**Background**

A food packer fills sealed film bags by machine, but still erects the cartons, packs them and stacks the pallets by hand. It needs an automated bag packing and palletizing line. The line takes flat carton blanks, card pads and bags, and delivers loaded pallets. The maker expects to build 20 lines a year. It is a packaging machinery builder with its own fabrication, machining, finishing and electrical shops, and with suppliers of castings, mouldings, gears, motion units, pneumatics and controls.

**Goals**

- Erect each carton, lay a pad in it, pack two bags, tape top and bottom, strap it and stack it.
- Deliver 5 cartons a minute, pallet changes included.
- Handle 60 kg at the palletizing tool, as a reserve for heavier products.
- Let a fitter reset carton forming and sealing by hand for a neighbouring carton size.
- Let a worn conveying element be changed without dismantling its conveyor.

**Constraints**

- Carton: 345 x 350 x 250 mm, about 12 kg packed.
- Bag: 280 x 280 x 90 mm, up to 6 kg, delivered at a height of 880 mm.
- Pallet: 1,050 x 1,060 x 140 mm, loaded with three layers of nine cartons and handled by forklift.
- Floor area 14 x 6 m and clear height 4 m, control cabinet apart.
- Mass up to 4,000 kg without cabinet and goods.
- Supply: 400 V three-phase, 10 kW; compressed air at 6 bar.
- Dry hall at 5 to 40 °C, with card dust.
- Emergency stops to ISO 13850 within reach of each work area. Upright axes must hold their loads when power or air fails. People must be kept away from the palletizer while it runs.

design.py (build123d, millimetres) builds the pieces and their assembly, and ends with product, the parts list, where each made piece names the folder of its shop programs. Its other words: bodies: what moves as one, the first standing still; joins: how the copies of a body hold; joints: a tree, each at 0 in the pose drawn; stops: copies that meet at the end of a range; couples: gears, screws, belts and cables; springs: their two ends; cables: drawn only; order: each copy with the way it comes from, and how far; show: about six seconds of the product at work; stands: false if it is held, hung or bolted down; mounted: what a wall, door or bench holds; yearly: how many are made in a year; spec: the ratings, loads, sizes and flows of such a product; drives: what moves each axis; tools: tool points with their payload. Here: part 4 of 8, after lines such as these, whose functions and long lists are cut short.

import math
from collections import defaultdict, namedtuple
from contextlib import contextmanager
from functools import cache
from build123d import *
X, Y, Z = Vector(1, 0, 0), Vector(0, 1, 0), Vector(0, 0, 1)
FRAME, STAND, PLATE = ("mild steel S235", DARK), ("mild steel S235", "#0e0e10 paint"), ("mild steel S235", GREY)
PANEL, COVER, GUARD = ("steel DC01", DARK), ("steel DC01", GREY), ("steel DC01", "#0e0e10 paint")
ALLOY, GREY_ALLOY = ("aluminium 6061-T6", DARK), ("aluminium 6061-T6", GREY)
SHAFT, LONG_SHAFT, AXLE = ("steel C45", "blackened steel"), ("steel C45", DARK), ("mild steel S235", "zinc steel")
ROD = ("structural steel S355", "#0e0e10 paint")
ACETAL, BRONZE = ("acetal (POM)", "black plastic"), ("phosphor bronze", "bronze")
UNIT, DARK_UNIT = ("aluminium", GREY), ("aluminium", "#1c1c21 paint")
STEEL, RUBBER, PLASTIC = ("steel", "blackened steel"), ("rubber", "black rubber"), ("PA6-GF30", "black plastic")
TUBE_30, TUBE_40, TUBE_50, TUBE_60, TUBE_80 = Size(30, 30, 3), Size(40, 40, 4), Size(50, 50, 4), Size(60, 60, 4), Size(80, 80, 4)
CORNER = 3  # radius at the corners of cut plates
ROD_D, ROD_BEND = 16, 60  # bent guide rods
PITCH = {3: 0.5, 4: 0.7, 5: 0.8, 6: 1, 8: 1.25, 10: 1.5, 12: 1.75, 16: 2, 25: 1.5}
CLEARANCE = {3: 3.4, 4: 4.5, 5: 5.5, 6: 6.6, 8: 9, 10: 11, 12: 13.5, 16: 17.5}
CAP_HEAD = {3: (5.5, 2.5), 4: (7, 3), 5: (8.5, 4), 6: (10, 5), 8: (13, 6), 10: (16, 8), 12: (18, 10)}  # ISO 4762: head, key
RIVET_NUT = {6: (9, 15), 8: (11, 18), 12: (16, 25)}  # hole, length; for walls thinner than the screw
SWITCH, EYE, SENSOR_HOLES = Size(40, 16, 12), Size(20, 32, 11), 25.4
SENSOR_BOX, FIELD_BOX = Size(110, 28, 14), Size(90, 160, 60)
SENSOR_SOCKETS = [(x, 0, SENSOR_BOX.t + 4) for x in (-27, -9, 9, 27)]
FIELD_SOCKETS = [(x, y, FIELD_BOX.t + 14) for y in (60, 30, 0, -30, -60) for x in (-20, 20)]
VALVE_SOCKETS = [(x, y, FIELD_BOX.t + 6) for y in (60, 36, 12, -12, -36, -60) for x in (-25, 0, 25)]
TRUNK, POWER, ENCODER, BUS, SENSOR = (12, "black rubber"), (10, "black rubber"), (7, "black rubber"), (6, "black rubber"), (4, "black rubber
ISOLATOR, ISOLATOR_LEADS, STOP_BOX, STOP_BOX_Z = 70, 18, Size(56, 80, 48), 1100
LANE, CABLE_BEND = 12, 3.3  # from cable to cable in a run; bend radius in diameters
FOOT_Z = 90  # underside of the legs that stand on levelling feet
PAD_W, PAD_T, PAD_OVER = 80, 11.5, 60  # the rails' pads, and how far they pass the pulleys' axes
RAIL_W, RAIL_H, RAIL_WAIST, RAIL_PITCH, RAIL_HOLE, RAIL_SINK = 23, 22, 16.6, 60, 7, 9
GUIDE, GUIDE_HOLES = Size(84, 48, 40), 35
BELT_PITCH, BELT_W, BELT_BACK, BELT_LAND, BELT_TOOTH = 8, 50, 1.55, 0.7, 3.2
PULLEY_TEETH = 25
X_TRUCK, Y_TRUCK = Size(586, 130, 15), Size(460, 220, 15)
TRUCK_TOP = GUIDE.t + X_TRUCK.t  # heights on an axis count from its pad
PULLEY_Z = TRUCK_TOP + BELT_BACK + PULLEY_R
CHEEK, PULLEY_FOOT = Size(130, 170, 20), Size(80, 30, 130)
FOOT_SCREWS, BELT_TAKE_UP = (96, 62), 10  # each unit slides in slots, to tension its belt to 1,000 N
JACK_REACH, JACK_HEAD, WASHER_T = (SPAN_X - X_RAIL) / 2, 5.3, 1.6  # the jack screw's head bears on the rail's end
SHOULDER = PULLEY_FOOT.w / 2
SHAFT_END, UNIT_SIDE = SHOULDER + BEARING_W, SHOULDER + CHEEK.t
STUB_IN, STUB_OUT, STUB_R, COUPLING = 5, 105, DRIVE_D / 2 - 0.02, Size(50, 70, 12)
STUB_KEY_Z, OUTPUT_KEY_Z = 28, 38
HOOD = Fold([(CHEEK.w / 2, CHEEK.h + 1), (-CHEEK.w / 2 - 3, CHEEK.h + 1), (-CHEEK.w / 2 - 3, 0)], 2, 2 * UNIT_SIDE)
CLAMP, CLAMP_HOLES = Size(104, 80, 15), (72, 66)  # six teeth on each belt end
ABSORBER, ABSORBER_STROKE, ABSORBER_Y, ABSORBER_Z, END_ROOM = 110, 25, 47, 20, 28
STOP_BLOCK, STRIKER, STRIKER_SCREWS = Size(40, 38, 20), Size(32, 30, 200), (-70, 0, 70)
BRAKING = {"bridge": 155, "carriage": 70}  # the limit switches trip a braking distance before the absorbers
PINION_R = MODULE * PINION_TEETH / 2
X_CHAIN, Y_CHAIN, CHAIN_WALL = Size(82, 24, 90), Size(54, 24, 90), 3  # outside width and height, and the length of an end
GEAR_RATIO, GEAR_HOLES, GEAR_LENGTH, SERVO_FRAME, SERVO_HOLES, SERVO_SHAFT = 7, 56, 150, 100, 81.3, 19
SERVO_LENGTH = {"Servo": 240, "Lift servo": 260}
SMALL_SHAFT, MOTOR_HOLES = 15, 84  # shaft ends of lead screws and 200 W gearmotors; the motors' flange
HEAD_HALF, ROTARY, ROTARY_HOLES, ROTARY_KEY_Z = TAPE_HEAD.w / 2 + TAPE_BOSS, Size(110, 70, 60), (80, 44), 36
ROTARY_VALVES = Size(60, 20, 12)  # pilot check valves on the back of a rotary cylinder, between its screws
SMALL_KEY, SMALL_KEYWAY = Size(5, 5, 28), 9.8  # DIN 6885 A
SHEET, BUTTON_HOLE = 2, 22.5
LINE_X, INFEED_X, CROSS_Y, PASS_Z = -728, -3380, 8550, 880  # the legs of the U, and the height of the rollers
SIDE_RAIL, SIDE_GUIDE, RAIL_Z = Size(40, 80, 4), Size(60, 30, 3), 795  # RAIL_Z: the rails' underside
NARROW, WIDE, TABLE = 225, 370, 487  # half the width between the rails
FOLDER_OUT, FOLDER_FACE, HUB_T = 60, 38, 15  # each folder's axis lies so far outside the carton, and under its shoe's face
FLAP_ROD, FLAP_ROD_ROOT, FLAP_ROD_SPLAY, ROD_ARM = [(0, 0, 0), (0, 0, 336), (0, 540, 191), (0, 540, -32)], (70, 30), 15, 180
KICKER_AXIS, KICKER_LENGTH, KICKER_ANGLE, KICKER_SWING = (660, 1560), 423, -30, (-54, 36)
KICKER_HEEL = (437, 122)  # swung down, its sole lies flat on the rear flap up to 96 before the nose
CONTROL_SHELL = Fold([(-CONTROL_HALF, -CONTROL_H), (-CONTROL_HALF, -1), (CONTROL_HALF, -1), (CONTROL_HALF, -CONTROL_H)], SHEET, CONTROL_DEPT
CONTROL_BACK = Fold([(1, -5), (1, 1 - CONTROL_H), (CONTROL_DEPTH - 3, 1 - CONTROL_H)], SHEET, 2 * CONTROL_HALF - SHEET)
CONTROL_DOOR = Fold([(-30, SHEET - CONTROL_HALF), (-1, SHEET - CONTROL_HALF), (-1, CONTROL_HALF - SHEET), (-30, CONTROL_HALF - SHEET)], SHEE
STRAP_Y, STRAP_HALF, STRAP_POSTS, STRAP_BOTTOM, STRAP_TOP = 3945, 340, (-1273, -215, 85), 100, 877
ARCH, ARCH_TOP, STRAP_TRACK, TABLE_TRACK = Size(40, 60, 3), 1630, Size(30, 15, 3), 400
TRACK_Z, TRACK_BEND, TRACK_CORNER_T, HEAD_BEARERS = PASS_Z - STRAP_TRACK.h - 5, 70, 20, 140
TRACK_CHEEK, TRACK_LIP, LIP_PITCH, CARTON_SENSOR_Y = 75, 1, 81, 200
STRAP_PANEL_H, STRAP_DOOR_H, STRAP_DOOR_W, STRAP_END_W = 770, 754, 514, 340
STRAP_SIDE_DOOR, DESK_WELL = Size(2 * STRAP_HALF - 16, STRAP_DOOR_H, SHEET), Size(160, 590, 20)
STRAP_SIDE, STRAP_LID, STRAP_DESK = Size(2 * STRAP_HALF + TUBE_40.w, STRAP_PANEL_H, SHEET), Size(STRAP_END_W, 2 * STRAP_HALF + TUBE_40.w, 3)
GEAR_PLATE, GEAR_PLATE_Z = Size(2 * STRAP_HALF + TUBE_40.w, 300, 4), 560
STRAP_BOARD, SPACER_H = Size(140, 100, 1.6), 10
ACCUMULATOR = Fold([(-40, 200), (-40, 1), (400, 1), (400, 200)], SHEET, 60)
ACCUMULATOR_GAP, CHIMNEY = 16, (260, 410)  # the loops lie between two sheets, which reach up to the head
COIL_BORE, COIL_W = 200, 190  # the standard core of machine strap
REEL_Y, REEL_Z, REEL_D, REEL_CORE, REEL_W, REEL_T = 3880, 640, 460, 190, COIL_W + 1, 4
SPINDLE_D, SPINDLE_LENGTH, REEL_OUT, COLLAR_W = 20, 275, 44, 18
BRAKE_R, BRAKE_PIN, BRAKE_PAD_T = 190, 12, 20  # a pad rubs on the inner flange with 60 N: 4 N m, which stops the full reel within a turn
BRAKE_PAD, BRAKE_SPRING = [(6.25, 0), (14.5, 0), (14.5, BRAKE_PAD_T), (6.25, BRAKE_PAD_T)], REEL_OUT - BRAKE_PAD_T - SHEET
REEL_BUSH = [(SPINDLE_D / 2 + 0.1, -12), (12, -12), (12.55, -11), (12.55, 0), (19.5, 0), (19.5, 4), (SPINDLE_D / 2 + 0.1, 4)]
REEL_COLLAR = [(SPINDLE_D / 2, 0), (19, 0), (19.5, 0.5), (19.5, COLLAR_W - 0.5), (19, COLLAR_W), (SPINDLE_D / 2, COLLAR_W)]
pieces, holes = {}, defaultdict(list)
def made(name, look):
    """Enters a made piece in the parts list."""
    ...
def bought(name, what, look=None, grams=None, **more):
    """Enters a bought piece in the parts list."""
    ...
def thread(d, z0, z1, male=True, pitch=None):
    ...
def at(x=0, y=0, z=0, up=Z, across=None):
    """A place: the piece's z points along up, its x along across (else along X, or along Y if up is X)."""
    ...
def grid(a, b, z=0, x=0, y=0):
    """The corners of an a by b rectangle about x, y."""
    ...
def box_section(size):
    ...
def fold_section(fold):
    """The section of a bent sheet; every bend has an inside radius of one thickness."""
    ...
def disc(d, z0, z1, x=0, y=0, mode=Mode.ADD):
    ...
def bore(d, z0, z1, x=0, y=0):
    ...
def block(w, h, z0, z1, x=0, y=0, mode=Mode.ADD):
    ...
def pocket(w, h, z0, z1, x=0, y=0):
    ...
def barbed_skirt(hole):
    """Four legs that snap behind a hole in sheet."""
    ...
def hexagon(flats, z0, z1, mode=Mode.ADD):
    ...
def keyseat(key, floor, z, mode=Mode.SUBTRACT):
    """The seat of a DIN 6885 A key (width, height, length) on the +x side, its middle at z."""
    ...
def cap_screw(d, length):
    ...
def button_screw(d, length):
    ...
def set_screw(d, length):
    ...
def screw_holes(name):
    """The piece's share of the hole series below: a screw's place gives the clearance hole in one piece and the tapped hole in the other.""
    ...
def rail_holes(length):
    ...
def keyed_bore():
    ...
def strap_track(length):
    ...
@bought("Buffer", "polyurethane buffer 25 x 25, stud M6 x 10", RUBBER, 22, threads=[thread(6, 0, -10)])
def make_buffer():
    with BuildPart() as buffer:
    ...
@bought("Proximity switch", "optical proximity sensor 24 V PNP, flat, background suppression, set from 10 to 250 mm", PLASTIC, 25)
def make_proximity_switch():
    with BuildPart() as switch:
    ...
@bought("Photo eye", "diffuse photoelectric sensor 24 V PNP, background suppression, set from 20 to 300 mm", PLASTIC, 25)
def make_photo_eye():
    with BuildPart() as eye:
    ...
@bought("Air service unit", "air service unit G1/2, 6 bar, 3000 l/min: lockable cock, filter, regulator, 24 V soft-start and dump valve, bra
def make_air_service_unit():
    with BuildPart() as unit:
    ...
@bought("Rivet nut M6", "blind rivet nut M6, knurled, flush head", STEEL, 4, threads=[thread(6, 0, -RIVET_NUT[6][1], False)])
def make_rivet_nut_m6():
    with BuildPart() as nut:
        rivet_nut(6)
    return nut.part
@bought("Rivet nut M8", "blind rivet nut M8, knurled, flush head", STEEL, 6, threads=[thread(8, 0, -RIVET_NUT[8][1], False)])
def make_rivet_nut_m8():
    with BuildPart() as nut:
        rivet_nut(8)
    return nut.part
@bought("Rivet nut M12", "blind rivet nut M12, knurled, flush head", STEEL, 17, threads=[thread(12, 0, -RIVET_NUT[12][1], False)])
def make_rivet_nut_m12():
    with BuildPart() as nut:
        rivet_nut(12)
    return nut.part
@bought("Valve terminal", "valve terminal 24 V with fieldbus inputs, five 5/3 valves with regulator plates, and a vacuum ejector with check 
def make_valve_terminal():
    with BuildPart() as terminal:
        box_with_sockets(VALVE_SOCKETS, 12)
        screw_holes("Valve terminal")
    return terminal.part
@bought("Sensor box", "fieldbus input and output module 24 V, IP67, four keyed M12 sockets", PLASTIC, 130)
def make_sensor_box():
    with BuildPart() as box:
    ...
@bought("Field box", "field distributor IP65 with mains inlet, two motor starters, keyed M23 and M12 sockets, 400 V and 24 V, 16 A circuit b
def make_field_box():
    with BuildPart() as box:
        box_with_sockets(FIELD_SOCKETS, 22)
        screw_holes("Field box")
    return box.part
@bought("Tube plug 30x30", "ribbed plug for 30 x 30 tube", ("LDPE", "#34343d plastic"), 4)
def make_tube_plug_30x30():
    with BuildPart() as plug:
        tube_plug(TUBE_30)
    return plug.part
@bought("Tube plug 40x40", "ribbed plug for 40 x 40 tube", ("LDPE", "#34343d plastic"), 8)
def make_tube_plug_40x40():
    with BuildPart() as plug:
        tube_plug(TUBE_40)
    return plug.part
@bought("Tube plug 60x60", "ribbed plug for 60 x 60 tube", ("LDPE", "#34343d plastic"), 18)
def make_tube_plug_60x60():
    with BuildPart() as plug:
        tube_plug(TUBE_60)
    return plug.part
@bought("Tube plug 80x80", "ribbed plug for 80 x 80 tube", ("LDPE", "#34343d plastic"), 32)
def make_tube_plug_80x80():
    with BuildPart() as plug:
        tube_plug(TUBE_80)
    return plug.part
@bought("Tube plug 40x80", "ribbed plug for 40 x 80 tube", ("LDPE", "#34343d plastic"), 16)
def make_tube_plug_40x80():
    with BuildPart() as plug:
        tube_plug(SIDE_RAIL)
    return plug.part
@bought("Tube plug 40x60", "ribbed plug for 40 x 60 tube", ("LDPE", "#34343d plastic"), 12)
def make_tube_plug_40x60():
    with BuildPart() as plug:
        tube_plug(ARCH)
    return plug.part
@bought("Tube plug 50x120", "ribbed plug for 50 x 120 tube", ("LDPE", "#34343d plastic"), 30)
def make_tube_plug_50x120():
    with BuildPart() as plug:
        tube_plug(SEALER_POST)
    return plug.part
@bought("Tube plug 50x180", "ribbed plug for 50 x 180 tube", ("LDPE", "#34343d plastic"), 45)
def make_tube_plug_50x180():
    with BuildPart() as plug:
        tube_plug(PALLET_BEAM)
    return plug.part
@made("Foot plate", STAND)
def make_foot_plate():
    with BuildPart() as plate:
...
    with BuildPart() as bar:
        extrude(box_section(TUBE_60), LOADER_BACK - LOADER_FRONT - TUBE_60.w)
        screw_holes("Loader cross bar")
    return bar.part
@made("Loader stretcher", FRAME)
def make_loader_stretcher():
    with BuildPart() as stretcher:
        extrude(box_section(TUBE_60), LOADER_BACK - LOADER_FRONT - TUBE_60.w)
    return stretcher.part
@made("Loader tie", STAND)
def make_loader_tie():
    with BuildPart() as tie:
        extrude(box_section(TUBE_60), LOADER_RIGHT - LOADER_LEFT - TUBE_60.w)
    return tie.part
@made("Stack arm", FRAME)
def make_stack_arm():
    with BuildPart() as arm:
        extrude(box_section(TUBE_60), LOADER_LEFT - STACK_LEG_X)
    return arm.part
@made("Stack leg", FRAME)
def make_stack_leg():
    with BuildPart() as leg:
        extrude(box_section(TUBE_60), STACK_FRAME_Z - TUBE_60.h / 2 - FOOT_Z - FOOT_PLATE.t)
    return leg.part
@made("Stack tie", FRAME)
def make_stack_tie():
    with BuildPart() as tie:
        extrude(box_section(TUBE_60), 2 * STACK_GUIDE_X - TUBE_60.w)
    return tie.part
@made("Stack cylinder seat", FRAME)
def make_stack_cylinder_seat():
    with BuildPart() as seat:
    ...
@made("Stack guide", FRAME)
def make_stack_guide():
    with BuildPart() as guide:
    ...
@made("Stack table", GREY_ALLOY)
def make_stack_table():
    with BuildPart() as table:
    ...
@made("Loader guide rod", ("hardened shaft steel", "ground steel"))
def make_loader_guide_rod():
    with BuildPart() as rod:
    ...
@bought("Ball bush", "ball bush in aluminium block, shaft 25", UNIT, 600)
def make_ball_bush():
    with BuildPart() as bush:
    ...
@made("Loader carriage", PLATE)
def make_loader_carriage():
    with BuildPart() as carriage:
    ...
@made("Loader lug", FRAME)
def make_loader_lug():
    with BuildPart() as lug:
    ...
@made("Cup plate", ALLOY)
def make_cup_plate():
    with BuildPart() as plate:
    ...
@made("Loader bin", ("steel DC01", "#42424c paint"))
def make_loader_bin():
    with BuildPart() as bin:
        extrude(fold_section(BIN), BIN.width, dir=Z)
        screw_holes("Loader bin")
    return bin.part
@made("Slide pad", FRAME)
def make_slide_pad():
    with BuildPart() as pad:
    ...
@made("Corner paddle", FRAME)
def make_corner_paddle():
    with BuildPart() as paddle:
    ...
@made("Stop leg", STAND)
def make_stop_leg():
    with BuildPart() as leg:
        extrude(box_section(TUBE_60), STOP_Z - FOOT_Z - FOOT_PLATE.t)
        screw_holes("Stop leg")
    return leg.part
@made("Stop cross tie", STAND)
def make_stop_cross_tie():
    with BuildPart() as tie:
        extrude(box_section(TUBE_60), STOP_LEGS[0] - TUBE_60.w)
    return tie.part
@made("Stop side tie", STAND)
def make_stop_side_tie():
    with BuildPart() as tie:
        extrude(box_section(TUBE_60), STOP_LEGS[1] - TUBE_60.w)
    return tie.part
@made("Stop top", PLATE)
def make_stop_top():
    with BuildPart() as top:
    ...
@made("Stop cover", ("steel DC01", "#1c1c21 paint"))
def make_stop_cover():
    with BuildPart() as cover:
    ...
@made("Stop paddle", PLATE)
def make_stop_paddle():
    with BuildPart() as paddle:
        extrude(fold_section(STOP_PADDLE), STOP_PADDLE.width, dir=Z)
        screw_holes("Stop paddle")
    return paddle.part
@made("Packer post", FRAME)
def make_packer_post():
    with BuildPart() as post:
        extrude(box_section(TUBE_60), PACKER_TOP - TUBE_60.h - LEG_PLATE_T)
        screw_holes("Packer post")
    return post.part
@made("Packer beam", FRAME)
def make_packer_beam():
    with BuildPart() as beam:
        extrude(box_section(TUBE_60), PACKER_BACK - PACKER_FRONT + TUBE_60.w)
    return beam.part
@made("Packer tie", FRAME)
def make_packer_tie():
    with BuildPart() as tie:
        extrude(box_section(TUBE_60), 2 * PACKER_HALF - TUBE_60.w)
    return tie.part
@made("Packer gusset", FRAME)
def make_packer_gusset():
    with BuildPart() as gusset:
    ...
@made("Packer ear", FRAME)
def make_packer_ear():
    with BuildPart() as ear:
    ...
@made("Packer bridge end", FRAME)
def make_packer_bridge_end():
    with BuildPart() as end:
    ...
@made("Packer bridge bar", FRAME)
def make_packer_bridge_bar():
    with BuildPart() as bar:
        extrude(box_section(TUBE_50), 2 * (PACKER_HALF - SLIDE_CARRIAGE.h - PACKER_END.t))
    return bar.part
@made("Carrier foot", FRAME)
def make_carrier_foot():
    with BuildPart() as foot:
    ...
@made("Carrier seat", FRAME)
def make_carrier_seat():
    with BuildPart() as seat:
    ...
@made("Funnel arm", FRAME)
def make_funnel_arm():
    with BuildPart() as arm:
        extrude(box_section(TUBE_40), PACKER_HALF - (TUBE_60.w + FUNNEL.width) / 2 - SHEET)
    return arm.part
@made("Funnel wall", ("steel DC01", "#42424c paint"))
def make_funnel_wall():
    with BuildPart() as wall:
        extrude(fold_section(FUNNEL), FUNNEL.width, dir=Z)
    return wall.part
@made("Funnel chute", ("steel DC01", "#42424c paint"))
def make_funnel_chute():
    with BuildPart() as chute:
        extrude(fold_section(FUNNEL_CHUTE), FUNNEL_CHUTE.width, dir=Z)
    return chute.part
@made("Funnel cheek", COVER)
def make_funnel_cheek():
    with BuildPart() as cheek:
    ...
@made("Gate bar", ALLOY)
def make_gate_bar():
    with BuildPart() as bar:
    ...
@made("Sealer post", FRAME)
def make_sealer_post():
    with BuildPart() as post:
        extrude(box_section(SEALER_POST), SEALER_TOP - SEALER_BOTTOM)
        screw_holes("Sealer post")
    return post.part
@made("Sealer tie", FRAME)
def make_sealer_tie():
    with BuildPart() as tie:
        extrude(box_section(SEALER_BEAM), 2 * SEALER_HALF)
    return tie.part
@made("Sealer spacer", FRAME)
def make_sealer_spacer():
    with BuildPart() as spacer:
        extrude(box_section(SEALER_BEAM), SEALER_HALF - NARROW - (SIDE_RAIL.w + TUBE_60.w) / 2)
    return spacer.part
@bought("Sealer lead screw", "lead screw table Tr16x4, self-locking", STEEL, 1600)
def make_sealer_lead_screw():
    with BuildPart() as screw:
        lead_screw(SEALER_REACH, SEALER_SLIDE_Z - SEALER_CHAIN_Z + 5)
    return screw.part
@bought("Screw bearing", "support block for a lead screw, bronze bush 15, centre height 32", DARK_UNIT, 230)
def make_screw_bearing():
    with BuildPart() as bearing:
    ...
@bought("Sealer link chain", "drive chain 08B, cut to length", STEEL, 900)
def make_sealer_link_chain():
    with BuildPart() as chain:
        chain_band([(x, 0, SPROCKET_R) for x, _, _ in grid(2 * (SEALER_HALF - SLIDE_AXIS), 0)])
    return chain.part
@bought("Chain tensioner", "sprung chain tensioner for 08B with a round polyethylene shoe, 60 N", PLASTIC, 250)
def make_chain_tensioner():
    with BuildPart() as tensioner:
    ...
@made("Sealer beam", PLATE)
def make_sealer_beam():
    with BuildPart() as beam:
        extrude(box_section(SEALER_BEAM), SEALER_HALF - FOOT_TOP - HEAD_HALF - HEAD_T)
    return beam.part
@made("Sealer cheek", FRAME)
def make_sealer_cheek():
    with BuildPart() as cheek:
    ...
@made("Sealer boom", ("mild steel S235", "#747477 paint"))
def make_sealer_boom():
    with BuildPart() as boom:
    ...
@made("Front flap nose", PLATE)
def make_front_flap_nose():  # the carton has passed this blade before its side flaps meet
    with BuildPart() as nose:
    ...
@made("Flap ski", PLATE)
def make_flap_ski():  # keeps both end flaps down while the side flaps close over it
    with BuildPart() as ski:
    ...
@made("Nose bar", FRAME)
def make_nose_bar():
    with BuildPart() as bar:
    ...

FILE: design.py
@made("Rod arm", STAND)
def make_rod_arm():
    with BuildPart() as arm:
        extrude(box_section(TUBE_30), ROD_ARM)
    return arm.part


@made("Side flap rod", ROD)
def make_side_flap_rod():
    with BuildPart() as rod:
        with BuildLine() as path:
            FilletPolyline(*FLAP_ROD, radius=ROD_BEND)
        with BuildSketch(Plane(path.line @ 0, z_dir=path.line % 0)):
            Circle(ROD_D / 2)
        sweep()
    return rod.part


@bought("Rotary cylinder", "rack and pinion rotary air cylinder, 90 degrees, 9 N m at 5 bar, pilot check valves on both ports", DARK_UNIT, 1500)
def make_rotary_cylinder():
    with BuildPart() as cylinder:
        block(ROTARY.w, ROTARY.h, -ROTARY.t, 0)
        block(ROTARY_VALVES.w, ROTARY_VALVES.h, -ROTARY.t - ROTARY_VALVES.t, -ROTARY.t)  # they shut the air in, so that no flap folder or kicker sinks
        bore(SMALL_SHAFT + 0.1, -50, 0)
        bore(36, -40, -20)
        screw_holes("Rotary cylinder")
    return cylinder.part


@bought("Rotary cylinder shaft", "rack and pinion rotary air cylinder, 90 degrees, 9 N m at 5 bar, pilot check valves on both ports", STEEL, 300)
def make_rotary_cylinder_shaft():
    with BuildPart() as shaft:
        disc(SMALL_SHAFT, -49, ROTARY_KEY_Z + SMALL_KEY.t / 2 + 2)
        keyseat(SMALL_KEY, 4.5, ROTARY_KEY_Z, Mode.ADD)
        disc(35, -39.9, -20.1)
    return shaft.part


@made("Flap kicker", ALLOY)
def make_flap_kicker():
    with BuildPart() as kicker:
        with BuildSketch():
            Polygon((-20, -20), (40, -20), (KICKER_LENGTH, -8), KICKER_HEEL, (KICKER_HEEL[0] - 12, KICKER_HEEL[1]), (KICKER_LENGTH - 14, 10), (40, 20), (-20, 20), align=None)
            keyed_bore()
        extrude(amount=HUB_T)
        screw_holes("Flap kicker")
    return kicker.part


@bought("Snap bush", "open bush for a 40 hole in sheet", ("PA6", "black plastic"), 4)
def make_snap_bush():
    with BuildPart() as bush:
        barbed_skirt(40)
        disc(44, 0, 2)
        bore(35, 0, 2)
    return bush.part


@bought("Cable gland", "snap-in cable gland M20 with strain relief, for cable of 7 to 13", ("PA6", "black plastic"), 10)
def make_cable_gland():  # under the control box
    with BuildPart() as gland:
        barbed_skirt(20)
        hexagon(25, 0, 22)
        bore(TRUNK[0], 0, 22)
    return gland.part


@bought("Earth stud", "earthing weld stud M6 x 15 with ring terminal and nut", ("steel", "zinc steel"), 8)
def make_earth_stud():  # in the control box; drawn in one
    with BuildPart() as stud:
        disc(12, 0, 3)
        hexagon(10, 3, 8)
        disc(6, 8, 15)
    return stud.part


@bought("Weld nut", "square weld nut M5, DIN 928", STEEL, 2)
def make_weld_nut():
    with BuildPart() as nut:
        block(9, 9, -4.2, 0)
        screw_holes("Weld nut")
    return nut.part


@made("Control box shell", ("steel DC01", "#4c4c54 paint"))
def make_control_box_shell():
    with BuildPart() as shell:
        extrude(fold_section(CONTROL_SHELL), CONTROL_SHELL.width, dir=Z)
        screw_holes("Control box shell")
    return shell.part


@made("Control box back", PANEL)
def make_control_box_back():
    with BuildPart() as back:
        extrude(fold_section(CONTROL_BACK), CONTROL_BACK.width, dir=Z)
        screw_holes("Control box back")
    return back.part


@made("Control box door", COVER)
def make_control_box_door():
    with BuildPart() as door:
        extrude(fold_section(CONTROL_DOOR), CONTROL_DOOR.width, dir=Z)
        screw_holes("Control box door")
    return door.part


@made("Strapper short post", FRAME)
def make_strapper_short_post():
    with BuildPart() as post:
        extrude(box_section(TUBE_40), RAIL_Z - STRAP_BOTTOM)
    return post.part


@made("Strapper tall post", FRAME)
def make_strapper_tall_post():
    with BuildPart() as post:
        extrude(box_section(TUBE_40), STRAP_TOP - STRAP_BOTTOM)
        screw_holes("Strapper tall post")
    return post.part


@made("Strapper long rail", FRAME)
def make_strapper_long_rail():
    with BuildPart() as rail:
        extrude(box_section(TUBE_40), STRAP_POSTS[1] - STRAP_POSTS[0] - TUBE_40.w)
        screw_holes("Strapper long rail")
    return rail.part


@made("Strapper short rail", FRAME)
def make_strapper_short_rail():
    with BuildPart() as rail:
        extrude(box_section(TUBE_40), STRAP_POSTS[2] - STRAP_POSTS[1] - TUBE_40.w)
        screw_holes("Strapper short rail")
    return rail.part


@made("Strapper bearer", FRAME)
def make_strapper_bearer():
    with BuildPart() as bearer:
        extrude(box_section(TUBE_40), 2 * STRAP_HALF - TUBE_40.w)
        screw_holes("Strapper bearer")
    return bearer.part


@made("Track corner", STAND)
def make_track_corner():  # turns the strap; its ends are welded over and dressed flush
    with BuildPart() as corner:
        with BuildSketch():
            Rectangle(TRACK_BEND, TRACK_BEND, align=Align.MIN)
            with Locations((TRACK_BEND, TRACK_BEND)):
                Circle(TRACK_BEND - 2, mode=Mode.SUBTRACT)
        extrude(amount=TRACK_CORNER_T)
    return corner.part


@made("Track cheek", GUARD)
def make_track_cheek():  # keeps the strap on the corner
    with BuildPart() as cheek:
        with BuildSketch():
            Polygon((0, 0), (TRACK_CHEEK, 0), (TRACK_CHEEK, STRAP_TRACK.h), (STRAP_TRACK.h, TRACK_CHEEK), (0, TRACK_CHEEK), align=None)
        extrude(amount=SHEET)
    return cheek.part


@made("Track prop", STAND)
def make_track_prop():
    with BuildPart() as prop:
        with BuildSketch():
            Rectangle(20, 20)
        extrude(amount=TRACK_Z - RAIL_Z)
    return prop.part


@made("Arch leg", FRAME)
def make_arch_leg():
    with BuildPart() as leg:
        extrude(box_section(ARCH), ARCH_TOP - ARCH.w - RAIL_Z)
    return leg.part


@made("Arch top", ("mild steel S235", "#4c4c54 paint"))
def make_arch_top():
    with BuildPart() as top:
        extrude(box_section(ARCH), 2 * TABLE + SIDE_RAIL.w + ARCH.w)
    return top.part


@made("Upright strap track", STAND)
def make_upright_strap_track():
    with BuildPart() as track:
        strap_track(ARCH_TOP - ARCH.w - PASS_Z - 2 * STRAP_TRACK.h)
    return track.part


@made("Top strap track", STAND)
def make_top_strap_track():
    with BuildPart() as track:
        strap_track(2 * TABLE - 2 * STRAP_TRACK.h)
    return track.part


@made("Table strap track", STAND)
def make_table_strap_track():
    with BuildPart() as track:
        strap_track(TABLE_TRACK)
    return track.part


@bought("Track lip", "polyurethane lip profile 90 Shore A, angle 15.5 x 12 x 1, cut to length", RUBBER, 2.5)
def make_track_lip():  # two rows close each track to a slit: they carry the strap while it is fed, and peel open when it is tensioned
    with BuildPart() as lip:
        side, top = STRAP_TRACK.w / 2, STRAP_TRACK.h
        with BuildSketch():
            Polygon((side, 4), (side + TRACK_LIP, 4), (side + TRACK_LIP, top + TRACK_LIP), (0.5, top + TRACK_LIP), (0.5, top), (side, top), align=None)
        extrude(amount=(LIP_PITCH - 1) / 2, both=True)
    return lip.part


@bought("Strapping head", "strapping head for 9 to 12 mm PP strap: pre-feed with level switch, feed, tensioner, grippers, hot blade and cutter, 24 V", DARK_UNIT, 24000)
def make_strapping_head():
    with BuildPart() as head:
        block(360, 160, -200, 0)
        block(120, 70, 0, 120)  # slide table
        reach = 2 * (TABLE - TABLE_TRACK - 2)
        block(reach, STRAP_TRACK.w, 100, 120)  # its strap guide lies in line with the two table tracks
        pocket(reach, STRAP_TRACK.w - 2 * STRAP_TRACK.t, 108, 118)
        pocket(reach, 4, 118, 120)
        pocket(110, ACCUMULATOR_GAP, -200, -160, -105)  # the strap's way to and from the accumulator
        with Locations(at(0, 0, -110, X)):
            disc(110, 180, 380)  # cam motor
            disc(80, -310, -180)  # feed motor
        screw_holes("Strapping head")
    return head.part


@made("Strap accumulator", PANEL)
def make_strap_accumulator():
    with BuildPart() as accumulator:
        extrude(fold_section(ACCUMULATOR), ACCUMULATOR.width, dir=Z)
        screw_holes("Strap accumulator")
    return accumulator.part


@made("Accumulator side", PANEL)
def make_accumulator_side():
    with BuildPart() as side:
        (left, rim), (right, _) = ACCUMULATOR.corners[0], ACCUMULATOR.corners[-1]
        with BuildSketch():
            Polygon((left + 1, 6), (left + 5, SHEET), (right - 5, SHEET), (right - 1, 6), (right - 1, CHIMNEY[1]), CHIMNEY, (CHIMNEY[0] - 60, rim), (left + 1, rim), align=None)
        extrude(amount=SHEET)
    return side.part


@made("Gear plate", COVER)
def make_gear_plate():
    with BuildPart() as plate:
        with BuildSketch():
            RectangleRounded(GEAR_PLATE.w, GEAR_PLATE.h, CORNER)
        extrude(amount=GEAR_PLATE.t)
        screw_holes("Gear plate")
    return plate.part


@bought("Power supply", "enclosed power supply unit 230 V in, 24 V 320 W out, with lugs", UNIT, 1100)
def make_power_supply():
    with BuildPart() as supply:
        block(215, 115, 0, 50)
        block(255, 60, 0, 2)
        screw_holes("Power supply")
    return supply.part


@bought("Board spacer", "hexagon spacer M3 x 10, male and female", ("brass", "brass"), 2, threads=[thread(3, 0, -6)])
def make_board_spacer():
    with BuildPart() as spacer:
        hexagon(5.5, 0, SPACER_H)
        disc(3, -6, 0)
        screw_holes("Board spacer")
    return spacer.part


@made("Strapper board", ("FR4", "green plastic"))
def make_strapper_board():
    with BuildPart() as board:
        with BuildSketch():
            Rectangle(STRAP_BOARD.w, STRAP_BOARD.h)
        extrude(amount=STRAP_BOARD.t)
        screw_holes("Strapper board")
    return board.part


@made("Strapper door", PANEL)
def make_strapper_door():
    with BuildPart() as door:
        with BuildSketch():
            RectangleRounded(STRAP_DOOR_W, STRAP_PANEL_H, CORNER)
        extrude(amount=SHEET)
        screw_holes("Strapper door")
    return door.part


@made("Strapper end panel", PANEL)
def make_strapper_end_panel():
    with BuildPart() as panel:
        with BuildSketch():
            RectangleRounded(STRAP_END_W, STRAP_PANEL_H, CORNER)
        extrude(amount=SHEET)
        screw_holes("Strapper end panel")
    return panel.part


@made("Strapper side door", COVER)
def make_strapper_side_door():
    with BuildPart() as door:
        with BuildSketch():
            RectangleRounded(STRAP_SIDE_DOOR.w, STRAP_SIDE_DOOR.h, CORNER)
        extrude(amount=STRAP_SIDE_DOOR.t)
        screw_holes("Strapper side door")
    return door.part


@made("Reel side panel", PANEL)
def make_reel_side_panel():
    with BuildPart() as panel:
        with BuildSketch():
            RectangleRounded(STRAP_SIDE.w, STRAP_SIDE.h, CORNER)
        extrude(amount=STRAP_SIDE.t)
        screw_holes("Reel side panel")
    return panel.part


@bought("Door knob", "mushroom pull knob 40, stud M8", PLASTIC, 25, threads=[thread(8, 0, -12)])
def make_door_knob():
    with BuildPart() as knob:
        disc(8, -12, 0)
        disc(18, 0, 6)
        disc(40, 6, 15)
    return knob.part


@made("Strapper lid", ("steel DC01", "#747477 paint"))
def make_strapper_lid():
    with BuildPart() as lid:
        with BuildSketch():
            RectangleRounded(STRAP_LID.w, STRAP_LID.h, CORNER)
            RectangleRounded(DESK_WELL.w, DESK_WELL.h, 10, mode=Mode.SUBTRACT)
        extrude(amount=STRAP_LID.t)
        screw_holes("Strapper lid")
    return lid.part


@made("Desk well", ALLOY)
def make_desk_well():  # sinks the controls below the lid
    with BuildPart() as well:
        with BuildSketch():
            RectangleRounded(STRAP_DESK.w, STRAP_DESK.h, CORNER)
            RectangleRounded(DESK_WELL.w, DESK_WELL.h, 10, mode=Mode.SUBTRACT)
        extrude(amount=DESK_WELL.t)
        screw_holes("Desk well")
    return well.part


@made("Strapper desk", COVER)
def make_strapper_desk():
    with BuildPart() as desk:
        with BuildSketch():
            RectangleRounded(STRAP_DESK.w, STRAP_DESK.h, CORNER)
        extrude(amount=STRAP_DESK.t)
        screw_holes("Strapper desk")
    return desk.part


@made("Reel upright", FRAME)
def make_reel_upright():
    with BuildPart() as upright:
        extrude(box_section(TUBE_40), RAIL_Z - STRAP_BOTTOM - 2 * TUBE_40.w)
        screw_holes("Reel upright")
    return upright.part


@made("Reel spindle", ("mild steel S235", "oiled steel"))
def make_reel_spindle():
    with BuildPart() as spindle:
        with BuildSketch():
            Circle(SPINDLE_D / 2)
        extrude(amount=SPINDLE_LENGTH + TUBE_40.w)
    return spindle.part


@made("Reel flange", PLATE)
def make_reel_flange():
    with BuildPart() as flange:
        with BuildSketch():
            Circle(REEL_D / 2)
            Circle(12.5, mode=Mode.SUBTRACT)
        extrude(amount=REEL_T)
        screw_holes("Reel flange")
    return flange.part


@made("Reel tie", PLATE)
def make_reel_tie():
    with BuildPart() as tie:
        with BuildSketch():
            Circle(16 / 2)
        extrude(amount=REEL_W)
        screw_holes("Reel tie")
    return tie.part


@bought("Strap coil", "coil of 12 mm PP strap on a 200 x 190 core", ("PP", "#55555c plastic"), 9000, prop=True)
def make_strap_coil():
    with BuildPart() as coil:
        disc(310, 0, COIL_W)
        bore(COIL_BORE, 0, COIL_W)
    return coil.part


@made("Reel core", PLATE)
def make_reel_core():
    with BuildPart() as core:
        with BuildSketch():
            Circle(REEL_CORE / 2)
            Circle(REEL_CORE / 2 - 4, mode=Mode.SUBTRACT)
        extrude(amount=REEL_W)
    return core.part


@made("Reel bush", ACETAL)
def make_reel_bush():
    with BuildPart() as bush:
        with BuildSketch(Plane.XZ):
            Polygon(*REEL_BUSH, align=None)
        revolve(axis=Axis.Z)
    return bush.part


@made("Reel collar", SHAFT)
def make_reel_collar():
    with BuildPart() as collar:
        with BuildSketch(Plane.XZ):
            Polygon(*REEL_COLLAR, align=None)
        revolve(axis=Axis.Z)
        screw_holes("Reel collar")
    return collar.part


@made("Brake pin", ("mild steel S235", "oiled steel"))
def make_brake_pin():
    with BuildPart() as pin:
        with BuildSketch():
            Circle(BRAKE_PIN / 2)
        extrude(amount=TUBE_40.w + REEL_OUT - 5)
    return pin.part


@made("Brake spring", ("spring steel", "blackened steel"))
def make_brake_spring():
    with BuildPart() as spring:
        disc(18, 0, BRAKE_SPRING)
        bore(14.8, 0, BRAKE_SPRING)
    return spring.part


@made("Brake pad", ("bakelite", "black plastic"))
def make_brake_pad():
    with BuildPart() as pad:
        with BuildSketch(Plane.XZ):
            Polygon(*BRAKE_PAD, align=None)
        revolve(axis=Axis.Z)
    return pad.part


@bought("Button screw M4x8", "ISO7380 M4x8")
def make_button_screw_m4x8():
    with BuildPart() as screw:
        button_screw(4, 8)
    return screw.part


@bought("Button screw M5x12", "ISO7380 M5x12")
def make_button_screw_m5x12():
    with BuildPart() as screw:
        button_screw(5, 12)
    return screw.part


@bought("Cap screw M3x6", "ISO4762 M3x6")
def make_cap_screw_m3x6():
    with BuildPart() as screw:
        cap_screw(3, 6)
    return screw.part


@bought("Cap screw M3x20", "ISO4762 M3x20")
def make_cap_screw_m3x20():
    with BuildPart() as screw:
        cap_screw(3, 20)
    return screw.part


@bought("Cap screw M4x20", "ISO4762 M4x20")
def make_cap_screw_m4x20():
    with BuildPart() as screw:
        cap_screw(4, 20)
    return screw.part


@bought("Cap screw M6x16", "ISO4762 M6x16")
def make_cap_screw_m6x16():
    with BuildPart() as screw:
        cap_screw(6, 16)
    return screw.part


@bought("Cap screw M6x20", "ISO4762 M6x20")
def make_cap_screw_m6x20():
    with BuildPart() as screw:
        cap_screw(6, 20)
    return screw.part


@bought("Cap screw M6x25", "ISO4762 M6x25")
def make_cap_screw_m6x25():
    with BuildPart() as screw:
        cap_screw(6, 25)
    return screw.part


@bought("Cap screw M6x35", "ISO4762 M6x35")
def make_cap_screw_m6x35():
    with BuildPart() as screw:
        cap_screw(6, 35)
    return screw.part


@bought("Cap screw M6x65", "ISO4762 M6x65")
def make_cap_screw_m6x65():
    with BuildPart() as screw:
        cap_screw(6, 65)
    return screw.part


@bought("Cap screw M8x20", "ISO4762 M8x20")
def make_cap_screw_m8x20():
    with BuildPart() as screw:
        cap_screw(8, 20)
    return screw.part


@bought("Cap screw M8x25", "ISO4762 M8x25")
def make_cap_screw_m8x25():
    with BuildPart() as screw:
        cap_screw(8, 25)
    return screw.part


@bought("Cap screw M8x40", "ISO4762 M8x40")
def make_cap_screw_m8x40():
    with BuildPart() as screw:
        cap_screw(8, 40)
    return screw.part


@bought("Cap screw M8x60", "ISO4762 M8x60")
def make_cap_screw_m8x60():
    with BuildPart() as screw:
        cap_screw(8, 60)
    return screw.part


@bought("Cap screw M10x100", "ISO4762 M10x100")
def make_cap_screw_m10x100():
    with BuildPart() as screw:
        cap_screw(10, 100)
    return screw.part


@bought("Cap screw M12x30", "ISO4762 M12x30")
def make_cap_screw_m12x30():
    with BuildPart() as screw:
        cap_screw(12, 30)
    return screw.part


@bought("Cap screw M12x35", "ISO4762 M12x35")
def make_cap_screw_m12x35():
    with BuildPart() as screw:
        cap_screw(12, 35)
    return screw.part


@bought("Set screw M6x10", "ISO4026 M6x10")
def make_set_screw_m6x10():
    with BuildPart() as screw:
        set_screw(6, 10)
    return screw.part


# Layout: each station is written in the order in which it is put together

places, bodies = defaultdict(list), {"frame": []}
joins, joints, stops, couples, drives, springs, cables, tools, mounted, order = ([] for _ in range(10))
open_steps = [order]
mains, stations = {}, {}  # the rigs at the supply side of each main switch, and at the socket of each stop station


def numbers(vector):
    return [round(v, 7) + 0.0 for v in vector]


def place_of(copy):
    name, _, number = copy.rpartition("-")
    return places[name][int(number) - 1]


class Rig:
    """A local frame of reference on one body of the product."""

    def __init__(self, place=Location(), body="frame"):
        self.place, self.body = place, body

    def __call__(self, *place, **turn):
        return Rig(self.place * at(*place, **turn), self.body)

    def on(self, body):
        return Rig(self.place, body)

    def point(self, p=(0, 0, 0)):
        return numbers((self.place * Pos(*p)).position)

    def way(self, v):
        return numbers((self.place * Pos(*v)).position - self.place.position)

    def lay(self, name, **joined):
        """A copy at this place, and its joins: weld=[copies], press=copy and so on."""
        places[name].append(self.place)
        copy = f"{name}-{len(places[name])}"
        bodies.setdefault(self.body, []).append(copy)
        for kind, others in joined.items():
            joins.extend([copy, other, kind] for other in ([others] if isinstance(others, str) else others))
        return copy

    def step(self, copies, way=Z, **how):
        """A step of the order: the copies come from way, or along a list of moves."""
        if isinstance(way, list):
            how["path"] = [self.way(move) for move in way]
        elif "in_place" not in how:
            how.update({"from": self.way(way.normalized()), "travel": round(way.length) if way.length > 2 else 150})
        open_steps[-1].append({"put": list(copies), **how})
        return copies

    def put(self, name, way=Z, **joined):
        return self.step([self.lay(name, **joined)], way)[0]

    @contextmanager
    def group(self, name, way=Z):
        """What is put inside is built on the bench first."""
        open_steps.append([])
        yield
        steps = open_steps.pop()
        open_steps[-1].append({"group": name, "steps": steps})
        self.step(["@" + name], way)

    def drill(self, copy, d, depth, points=((0, 0, 0),), tapped=False):
        """Holes into a copy, down this rig's z."""
        own, series = Rig(place_of(copy).inverse() * self.place), holes[copy.rpartition("-")[0]]
        way = Vector(own.way(-Z))
        for start in map(own.point, points):
            others = [Vector(hole[0]) - Vector(start) for hole in series if hole[2] == d]
            if not any(gap.cross(way).length < 0.01 and gap.length < depth + 0.01 for gap in others):  # another copy has given it already
                series.append((start, numbers(way), d, depth, tapped))

    def screws(self, d, length, points, grip, through, into, head="Cap", depth=None, sink=0, reach=2, tube=0, hole=None):
        """Screws down this rig's z; the points lie on the tapped face, grip is what they clamp, sink the depth of their counterbores.
        tube: they clamp one wall of a tube of that width, and go in through a hole in the other. hole: their clearance hole, if not ISO 273 medium.
        through is empty where the piece has slots, into where rivet nuts are set. Every screw goes in with medium thread locker."""
        heads = [(x, y, z + grip) for x, y, z in points]
        for copy in [through] if isinstance(through, str) else through:
            self.drill(copy, hole or CLEARANCE[d], grip, heads)
            if tube:
                self(0, 0, tube).drill(copy, CAP_HEAD[d][0] + 2, grip, points)
            if sink:
                self(0, 0, sink).drill(copy, CAP_HEAD[d][0] + 1, sink, heads)
        if into:
            self.drill(into, d, depth or length - grip + 2 * PITCH[d], points, tapped=True)
        return self.step([self(*p).lay(f"{head} screw M{d}x{length}") for p in heads], Z * (length + sink + tube + reach))

    def rivet_nuts(self, d, points, tube):
        """Set in a tube's wall, down this rig's z."""
        self.drill(tube, RIVET_NUT[d][0], 6, points)
        self.step([self(*p).lay(f"Rivet nut M{d}", crimp=tube) for p in points], Z * (RIVET_NUT[d][1] + 2))

    def set_screw(self, d, length, hub, shaft_r, hub_r):
        """A set screw through a hub, down this rig's z onto a shaft that passes the rig's origin."""
        self.drill(hub, d, hub_r - shaft_r + d / 2, [(0, 0, hub_r)], tapped=True)
        return self(0, 0, shaft_r + length).put(f"Set screw M{d}x{length}", Z * (hub_r + 2))

    def stud(self, name, d, length, into, reach=2):
        """A part that is screwed in by its own stud."""
        self.drill(into, d, length + 2 * PITCH[d], tapped=True)
        return self.put(name, Z * (length + reach))

    def switch(self, into):
        """Like the boxes below, it gives the rig at which its cable leaves."""
        self.screws(3, 20, grid(SENSOR_HOLES, 0), SWITCH.t, self.put("Proximity switch", Z * 10), into)
        return self(SWITCH.w / 2, 0, SWITCH.t / 2, X)

    def sensor_box(self, into):
        self.screws(4, 20, grid(SENSOR_BOX.w - 16, 0), SENSOR_BOX.t, self.put("Sensor box", Z * 10), into)
        return [self(*p) for p in SENSOR_SOCKETS]

    def field_box(self, into, name="Field box", sockets=FIELD_SOCKETS):
        self.screws(4, 8, grid(0, FIELD_BOX.h + 22), 3, self.put(name, Z * 20), into, "Button")
        return [self(*p) for p in sockets]

    def valves(self, into):
        return iter(self.field_box(into, "Valve terminal", VALVE_SOCKETS))

    def stop_station(self, name, into):
        self.screws(4, 8, grid(0, STOP_BOX.h + 20), 3, self.put("Stop station", Z * 20), into, "Button")
        stations[name] = self(0, -STOP_BOX.h / 2 - 3, 16, -Y)

    def foot(self, leg, z=FOOT_Z):
        """A plate welded under a leg; feet() gives it its levelling foot."""
        copy = self(0, 0, z).put("Foot plate", -Z * 30, weld=leg)
        self(0, 0, z, -Z).drill(copy, 16, 20, tapped=True)
        return self, z

    def joint(self, name, kind, axis=Z, span=None, **more):
        """A joint at this place; gives the same place on the body that it moves."""
        joints.append({"name": name, "type": kind, "on": self.body, "moves": name, "at": self.point(), "axis": self.way(axis), **({"range": list(span)} if span else {}), **more})
        return self.on(name)


def feet(legs):
    for rig, z in legs:
        with rig.group(f"foot {len(places['Lock nut']) + 1}", -Z * 50):
            mounted.append(rig.put("Levelling foot"))
            rig(0, 0, z - 8).put("Lock nut")


def plug(tube, size, *ends):
    """Closes a tube's open ends, given as places along it."""
    rig, (narrow, wide) = Rig(place_of(tube), next(body for body in bodies if tube in bodies[body])), sorted((size.w, size.h))
    for z in ends:
        rig(0, 0, z, Z if z else -Z, X if size.w == narrow else Y).put(f"Tube plug {narrow}x{wide}", Z * 10, press=tube)


def drive(joint, fixed, moving, rated, peak, speed, **more):
    drives.append({"joint": joint, "by": [fixed, moving], "rated": rated, "peak": peak, "speed": speed, **more})


def stop(joint, value, moving, fixed):
    stops.append({"joint": joint, "at": value, "between": [moving, fixed]})


def lead(kind, start, moves, end, lane=0, frame=Rig()):
    """A cable or hose between two sockets. A move is (axis, coordinate) in frame, a bare axis (as far as the end socket), or the body that carries it from there on."""
    bend, body = CABLE_BEND * kind[0], start.body
    way = [(body, Vector(start.point((0, 0, out)))) for out in (0, bend + 2 + lane)]
    here, goal = way[-1][1], Vector(end.point((0, 0, bend + 2 + lane)))
    for move in moves:
        if isinstance(move, str):
            body = move
            continue
        axis = Vector(frame.way(move[0] if isinstance(move, tuple) else move))
        here += axis * axis.dot((Vector(frame.point()) + axis * (move[1] + lane) if isinstance(move, tuple) else goal) - here)
        if (here - way[-1][1]).length > 2 * bend and (here - goal).length > 1.2 * bend:  # a shorter move is taken up by the next
            way.append((body, here))
    way += [(end.body, goal), (end.body, Vector(end.point()))]
    through = [[start.body, start.point(), start.way(Z)]]
    for (_, a), (body, b), (_, c) in zip(way, way[1:], way[2:]):
        before, after = (b - a).normalized(), (c - b).normalized()
        setback = min(bend * math.tan(math.radians(before.get_angle(after) / 2)), bend)
        through += [[body, numbers(b - before * setback), numbers(before)], [body, numbers(b + after * setback), numbers(after)]][:1 + (setback > 1)]
    cables.append({"d": kind[0], "finish": kind[1], "through": through + [[end.body, end.point(), end.way(-Z)]]})

def parts_list():
    """The pieces, each with the threads of its hole series."""
    for name in places:
        tapped = [{"male": False, "d": d, "pitch": PITCH[d], "from": start, "to": numbers(Vector(start) + Vector(way) * depth)} for start, way, d, depth, tap in holes[name] if tap]
        if tapped and "bought" in pieces[name]:
            pieces[name]["threads"] = pieces[name].get("threads", []) + tapped
    return pieces


def guide_rail(rig, name, length, seat):
    rail = rig.put(name)
    rig.screws(6, 20, rail_holes(length), RAIL_H - RAIL_SINK, rail, seat, depth=PAD_T, hole=RAIL_HOLE)
    return rail


def gearbox(rig, axis, wall, wall_t, shaft):
    """A gearbox screwed to a wall from its far side; the rig's z runs out along the output shaft, which turns with body shaft."""
    rotor = rig.joint(f"{axis} rotor", "hinge")
    housing, output, sun = rig.step([rig.lay("Gearbox housing"), rig.on(shaft).lay("Gearbox output"), rotor.lay("Gearbox sun")], -Z)
    rig.screws(6, 35 if wall_t == CHEEK.t else 25, grid(GEAR_HOLES, GEAR_HOLES), wall_t, wall, housing)
    rig.on(shaft)(0, 0, OUTPUT_KEY_Z).put("Drive key", X * 5, press=output)
    couples.append({"follows": rotor.body, "drive": shaft, "ratio": GEAR_RATIO, "between": [sun, output], "unit": True})
    return housing, output, sun


def servo(rig, axis, name, housing, sun, torque, speed, **more):
    back = rig(0, 0, -GEAR_LENGTH, Z, X * rig.way(Y)[2])  # sockets upward
    case, rotor = back.step([back.lay(f"{name} case"), back.on(f"{axis} rotor").lay(f"{name} rotor", press=sun)], -Z)
    back(up=-Z).screws(8, 25, grid(SERVO_HOLES, SERVO_HOLES), 12, case, housing)
    force = int(torque * GEAR_RATIO * 0.95 / PINION_R * 100) * 10
    drive(axis, case, rotor, force, 3 * force, speed, **more)
    side = 1 if axis == "lift" else -1
    return [back(side * x, 60, z - SERVO_LENGTH[name], side * X) for x, z in ((20, 75), (15, 23))]


def pulley_unit(rig, shaft, capped, motor=None):
    """On the pad, x toward the belt. capped: the sides where no shaft comes out; motor: (axis, side) of a gearbox on it."""
    turning = rig(0, 0, PULLEY_Z, -Y).on(shaft)
    number, unit = len(places["Pulley foot"]) + 1, {"rig": rig, "cheeks": []}
    unit["foot"] = rig(-PULLEY_FOOT.t / 2, 0, PULLEY_FOOT.h / 2, X).put("Pulley foot")
    jack = rig(PULLEY_FOOT.t / 2, 0, RAIL_H / 2, X)
    jack.drill(unit["foot"], 8, 24, tapped=True)
    with jack.group(f"jack {number}", Z * 20):
        jack(0, 0, JACK_REACH - PULLEY_FOOT.t / 2 - JACK_HEAD).put("Jack screw")
        jack.put("Jack nut", -Z * 25)
    for side in (-1, 1):
        if side == 1:
            with rig.group(f"pulley {number}", Y):
                hollow = unit["shaft"] = turning.put("Pulley shaft")
                turning.put("Pulley key", X, press=hollow)
                unit["pulley"] = turning.put("Timing pulley", press=hollow)
                for s in (-1, 1):
                    seat = rig(0, s * SHOULDER, PULLEY_Z, s * Y)
                    seat.step([seat.lay("Bearing outer ring", press=f"Pulley cheek-{2 * number - (s < 0)}"), seat.on(shaft).lay("Bearing inner ring", press=hollow)])
        wall = rig(0, side * SHOULDER, PULLEY_Z, side * Y, -side * X)
        if motor and motor[1] == side:
            with wall.group(f"{motor[0]} gear"):
                cheek = wall.put("Pulley cheek")
                unit["gear rig"] = rig(0, side * UNIT_SIDE, PULLEY_Z, -side * Y, -X)
                unit["gear"] = gearbox(unit["gear rig"], motor[0], cheek, CHEEK.t, shaft)
        else:
            cheek = wall.put("Pulley cheek")
        wall.screws(8, 40, grid(50, 0, y=PULLEY_FOOT.h / 2 - PULLEY_Z), CHEEK.t, cheek, unit["foot"])
        unit["cheeks"].append(cheek)
        if side in capped:
            wall(0, 0, CHEEK.t).put("Blanking cap", Z * 10, press=cheek)
    return unit


def hold_down(unit, pad):
    """Four screws beside the belt, where a key reaches them once the hood is off."""
    rig = unit["rig"]
    rig.step([rig(*p).lay("Washer") for p in grid(*FOOT_SCREWS, PULLEY_FOOT.h)])
    rig.screws(8, 40, grid(*FOOT_SCREWS), PULLEY_FOOT.h + WASHER_T, [], pad, depth=PAD_T)


def belt_axis(rig, axis, centres, gauge, pads, trucks, where, span, speed):
    """Two belts side by side, driven through a cross shaft. The rig stands on the pad under the motor's pulley, x along the belts; the motor stands out toward +y, and the second belt lies at y = gauge."""
    letter, shaft = {"bridge": "X", "carriage": "Y"}[axis], f"{axis} shaft"
    turning = rig(0, 0, PULLEY_Z, -Y, -X).joint(shaft, "hinge")
    heads, tails = [], []
    for k, side in enumerate((-1, 1)):
        with rig.group(f"{axis} drive unit {k + 1}", -Y * 60 if k else Z):
            head = pulley_unit(rig(0, k * gauge), shaft, [-1] * k, None if k else (axis, 1))
            inward = rig(0, k * gauge, PULLEY_Z, side * Y, -X).on(shaft)
            with inward.group(f"{axis} stub {k + 1}"):
                stub = inward.put("Stub shaft")
                inward(0, 0, STUB_KEY_Z).put("Drive key", X, press=stub)
            head["coupling"] = inward(0, 0, STUB_OUT + 1).put("Shaft coupling", clamp=stub)
        hold_down(head, pads[k])
        heads.append(head)
        if not k:
            cross = turning(0, 0, STUB_OUT + 2).put(f"{letter} cross shaft", Z * 60, clamp=head["coupling"])
    joins.append([head["coupling"], cross, "clamp"])
    for k, head in enumerate(heads):
        Rig(place_of(head["coupling"]), shaft)(17, -1, 0, Y).screws(6, 25, grid(0, 36), COUPLING.t + 1, head["coupling"], head["coupling"], depth=22)
        end = rig(centres, k * gauge, 0, Z, -X)
        idler = rig(centres, k * gauge, PULLEY_Z, -Y).joint(f"{axis} idler {k + 1}", "hinge").body
        with rig.group(f"{axis} idler unit {k + 1}"):
            tail = pulley_unit(end, idler, (-1, 1))
        hold_down(tail, pads[k])
        tails.append(tail)
        seat = rig(where, k * gauge, TRUCK_TOP).on(axis)
        clamp = seat.put("Belt clamp", Z)
        seat.screws(6, 25, grid(*CLAMP_HOLES), CLAMP.t, clamp, trucks[k], depth=X_TRUCK.t)
        belt, = rig.step([rig(0, k * gauge + BELT_W / 2, PULLEY_Z, -Y).lay(f"{letter} belt")], in_place="threaded")
        couples.append({"follows": idler, "drive": shaft, "between": [tail["pulley"], head["pulley"]], "belt": belt})
        couples.append({"follows": shaft, "drive": axis, "ratio": math.copysign(360 / (PULLEY_TEETH * BELT_PITCH), span[1]), "between": [head["pulley"], clamp], "belt": belt})
    for unit in heads + tails:
        hood = unit["rig"](0, UNIT_SIDE, 0, -Y).put("Pulley hood", Y)
        for side, cheek in zip((-1, 1), unit["cheeks"]):
            unit["rig"].screws(5, 12, grid(90, 0, CHEEK.h, y=side * (SHOULDER + CHEEK.t / 2)), HOOD.t, hood, cheek, "Button")
    return servo(heads[0]["gear rig"], axis, "Servo", heads[0]["gear"][0], heads[0]["gear"][2], 3.18, speed)


def striker(rig, side, truck):
    """Under a truck, beside its rail, which runs along the rig's x"""
    under = rig(0, side * ABSORBER_Y, GUIDE.t, -Z)
    bar = under(-STRIKER.t / 2, 0, STRIKER.h / 2, X).put("Striker", Y * 40)
    under.screws(8, 40, [(x, 0, 0) for x in STRIKER_SCREWS], STRIKER.h, bar, truck, depth=X_TRUCK.t)
    return bar


def end_stops(rig, centres, gauge, truck, inward):
    """The places of an axis' four shock absorbers, on the pad at each one's nose, x toward the truck: (end, lane, rig, its side of the rail)"""
    nose = CHEEK.w / 2 + END_ROOM + (truck.w - STRIKER.t) / 2
    return [(end, k, rig(end * centres, k * gauge, 0, Z, (1 - 2 * end) * X)(nose), inward * (2 * k - 1) * (1 - 2 * end)) for end in range(2) for k in range(2)]


def stop_blocks(spots, pads):
    return [rig(-ABSORBER_STROKE - 10 - STOP_BLOCK.t * (side > 0), side * ABSORBER_Y, 0, side * X, side * Y).put("Stop block", Y, weld=pads[k]) for _, k, rig, side in spots]


def absorbers(spots, blocks, axis, pads, truck):
    """Gives the absorbers of the first lane, and the leads of the two limit switches, which look up at the truck on that lane."""
    noses, leads = [], []
    for (_, k, rig, side), seat in zip(spots, blocks):
        collar = rig(-ABSORBER_STROKE, side * ABSORBER_Y, ABSORBER_Z, X)
        collar(0, 0, -10).drill(seat, 25, STOP_BLOCK.t, tapped=True)
        noses.append(collar.put("Shock absorber", Z * ABSORBER))
        collar(0, 0, -10).put("Absorber nut", Z * 40)
        if k == 0:
            leads.append(rig(BRAKING[axis] - (truck.w - STRIKER.t) / 2, -side * (GUIDE.h + SWITCH.h + 4) / 2, 0, Z, -X).switch(pads[k]))
    return noses[::2], leads


def energy_chain(rig, axis, seat):
    rig.screws(4, 8, grid(40, 0), CHAIN_WALL, rig.put(f"{axis} energy chain", Z * 40), seat, "Button")
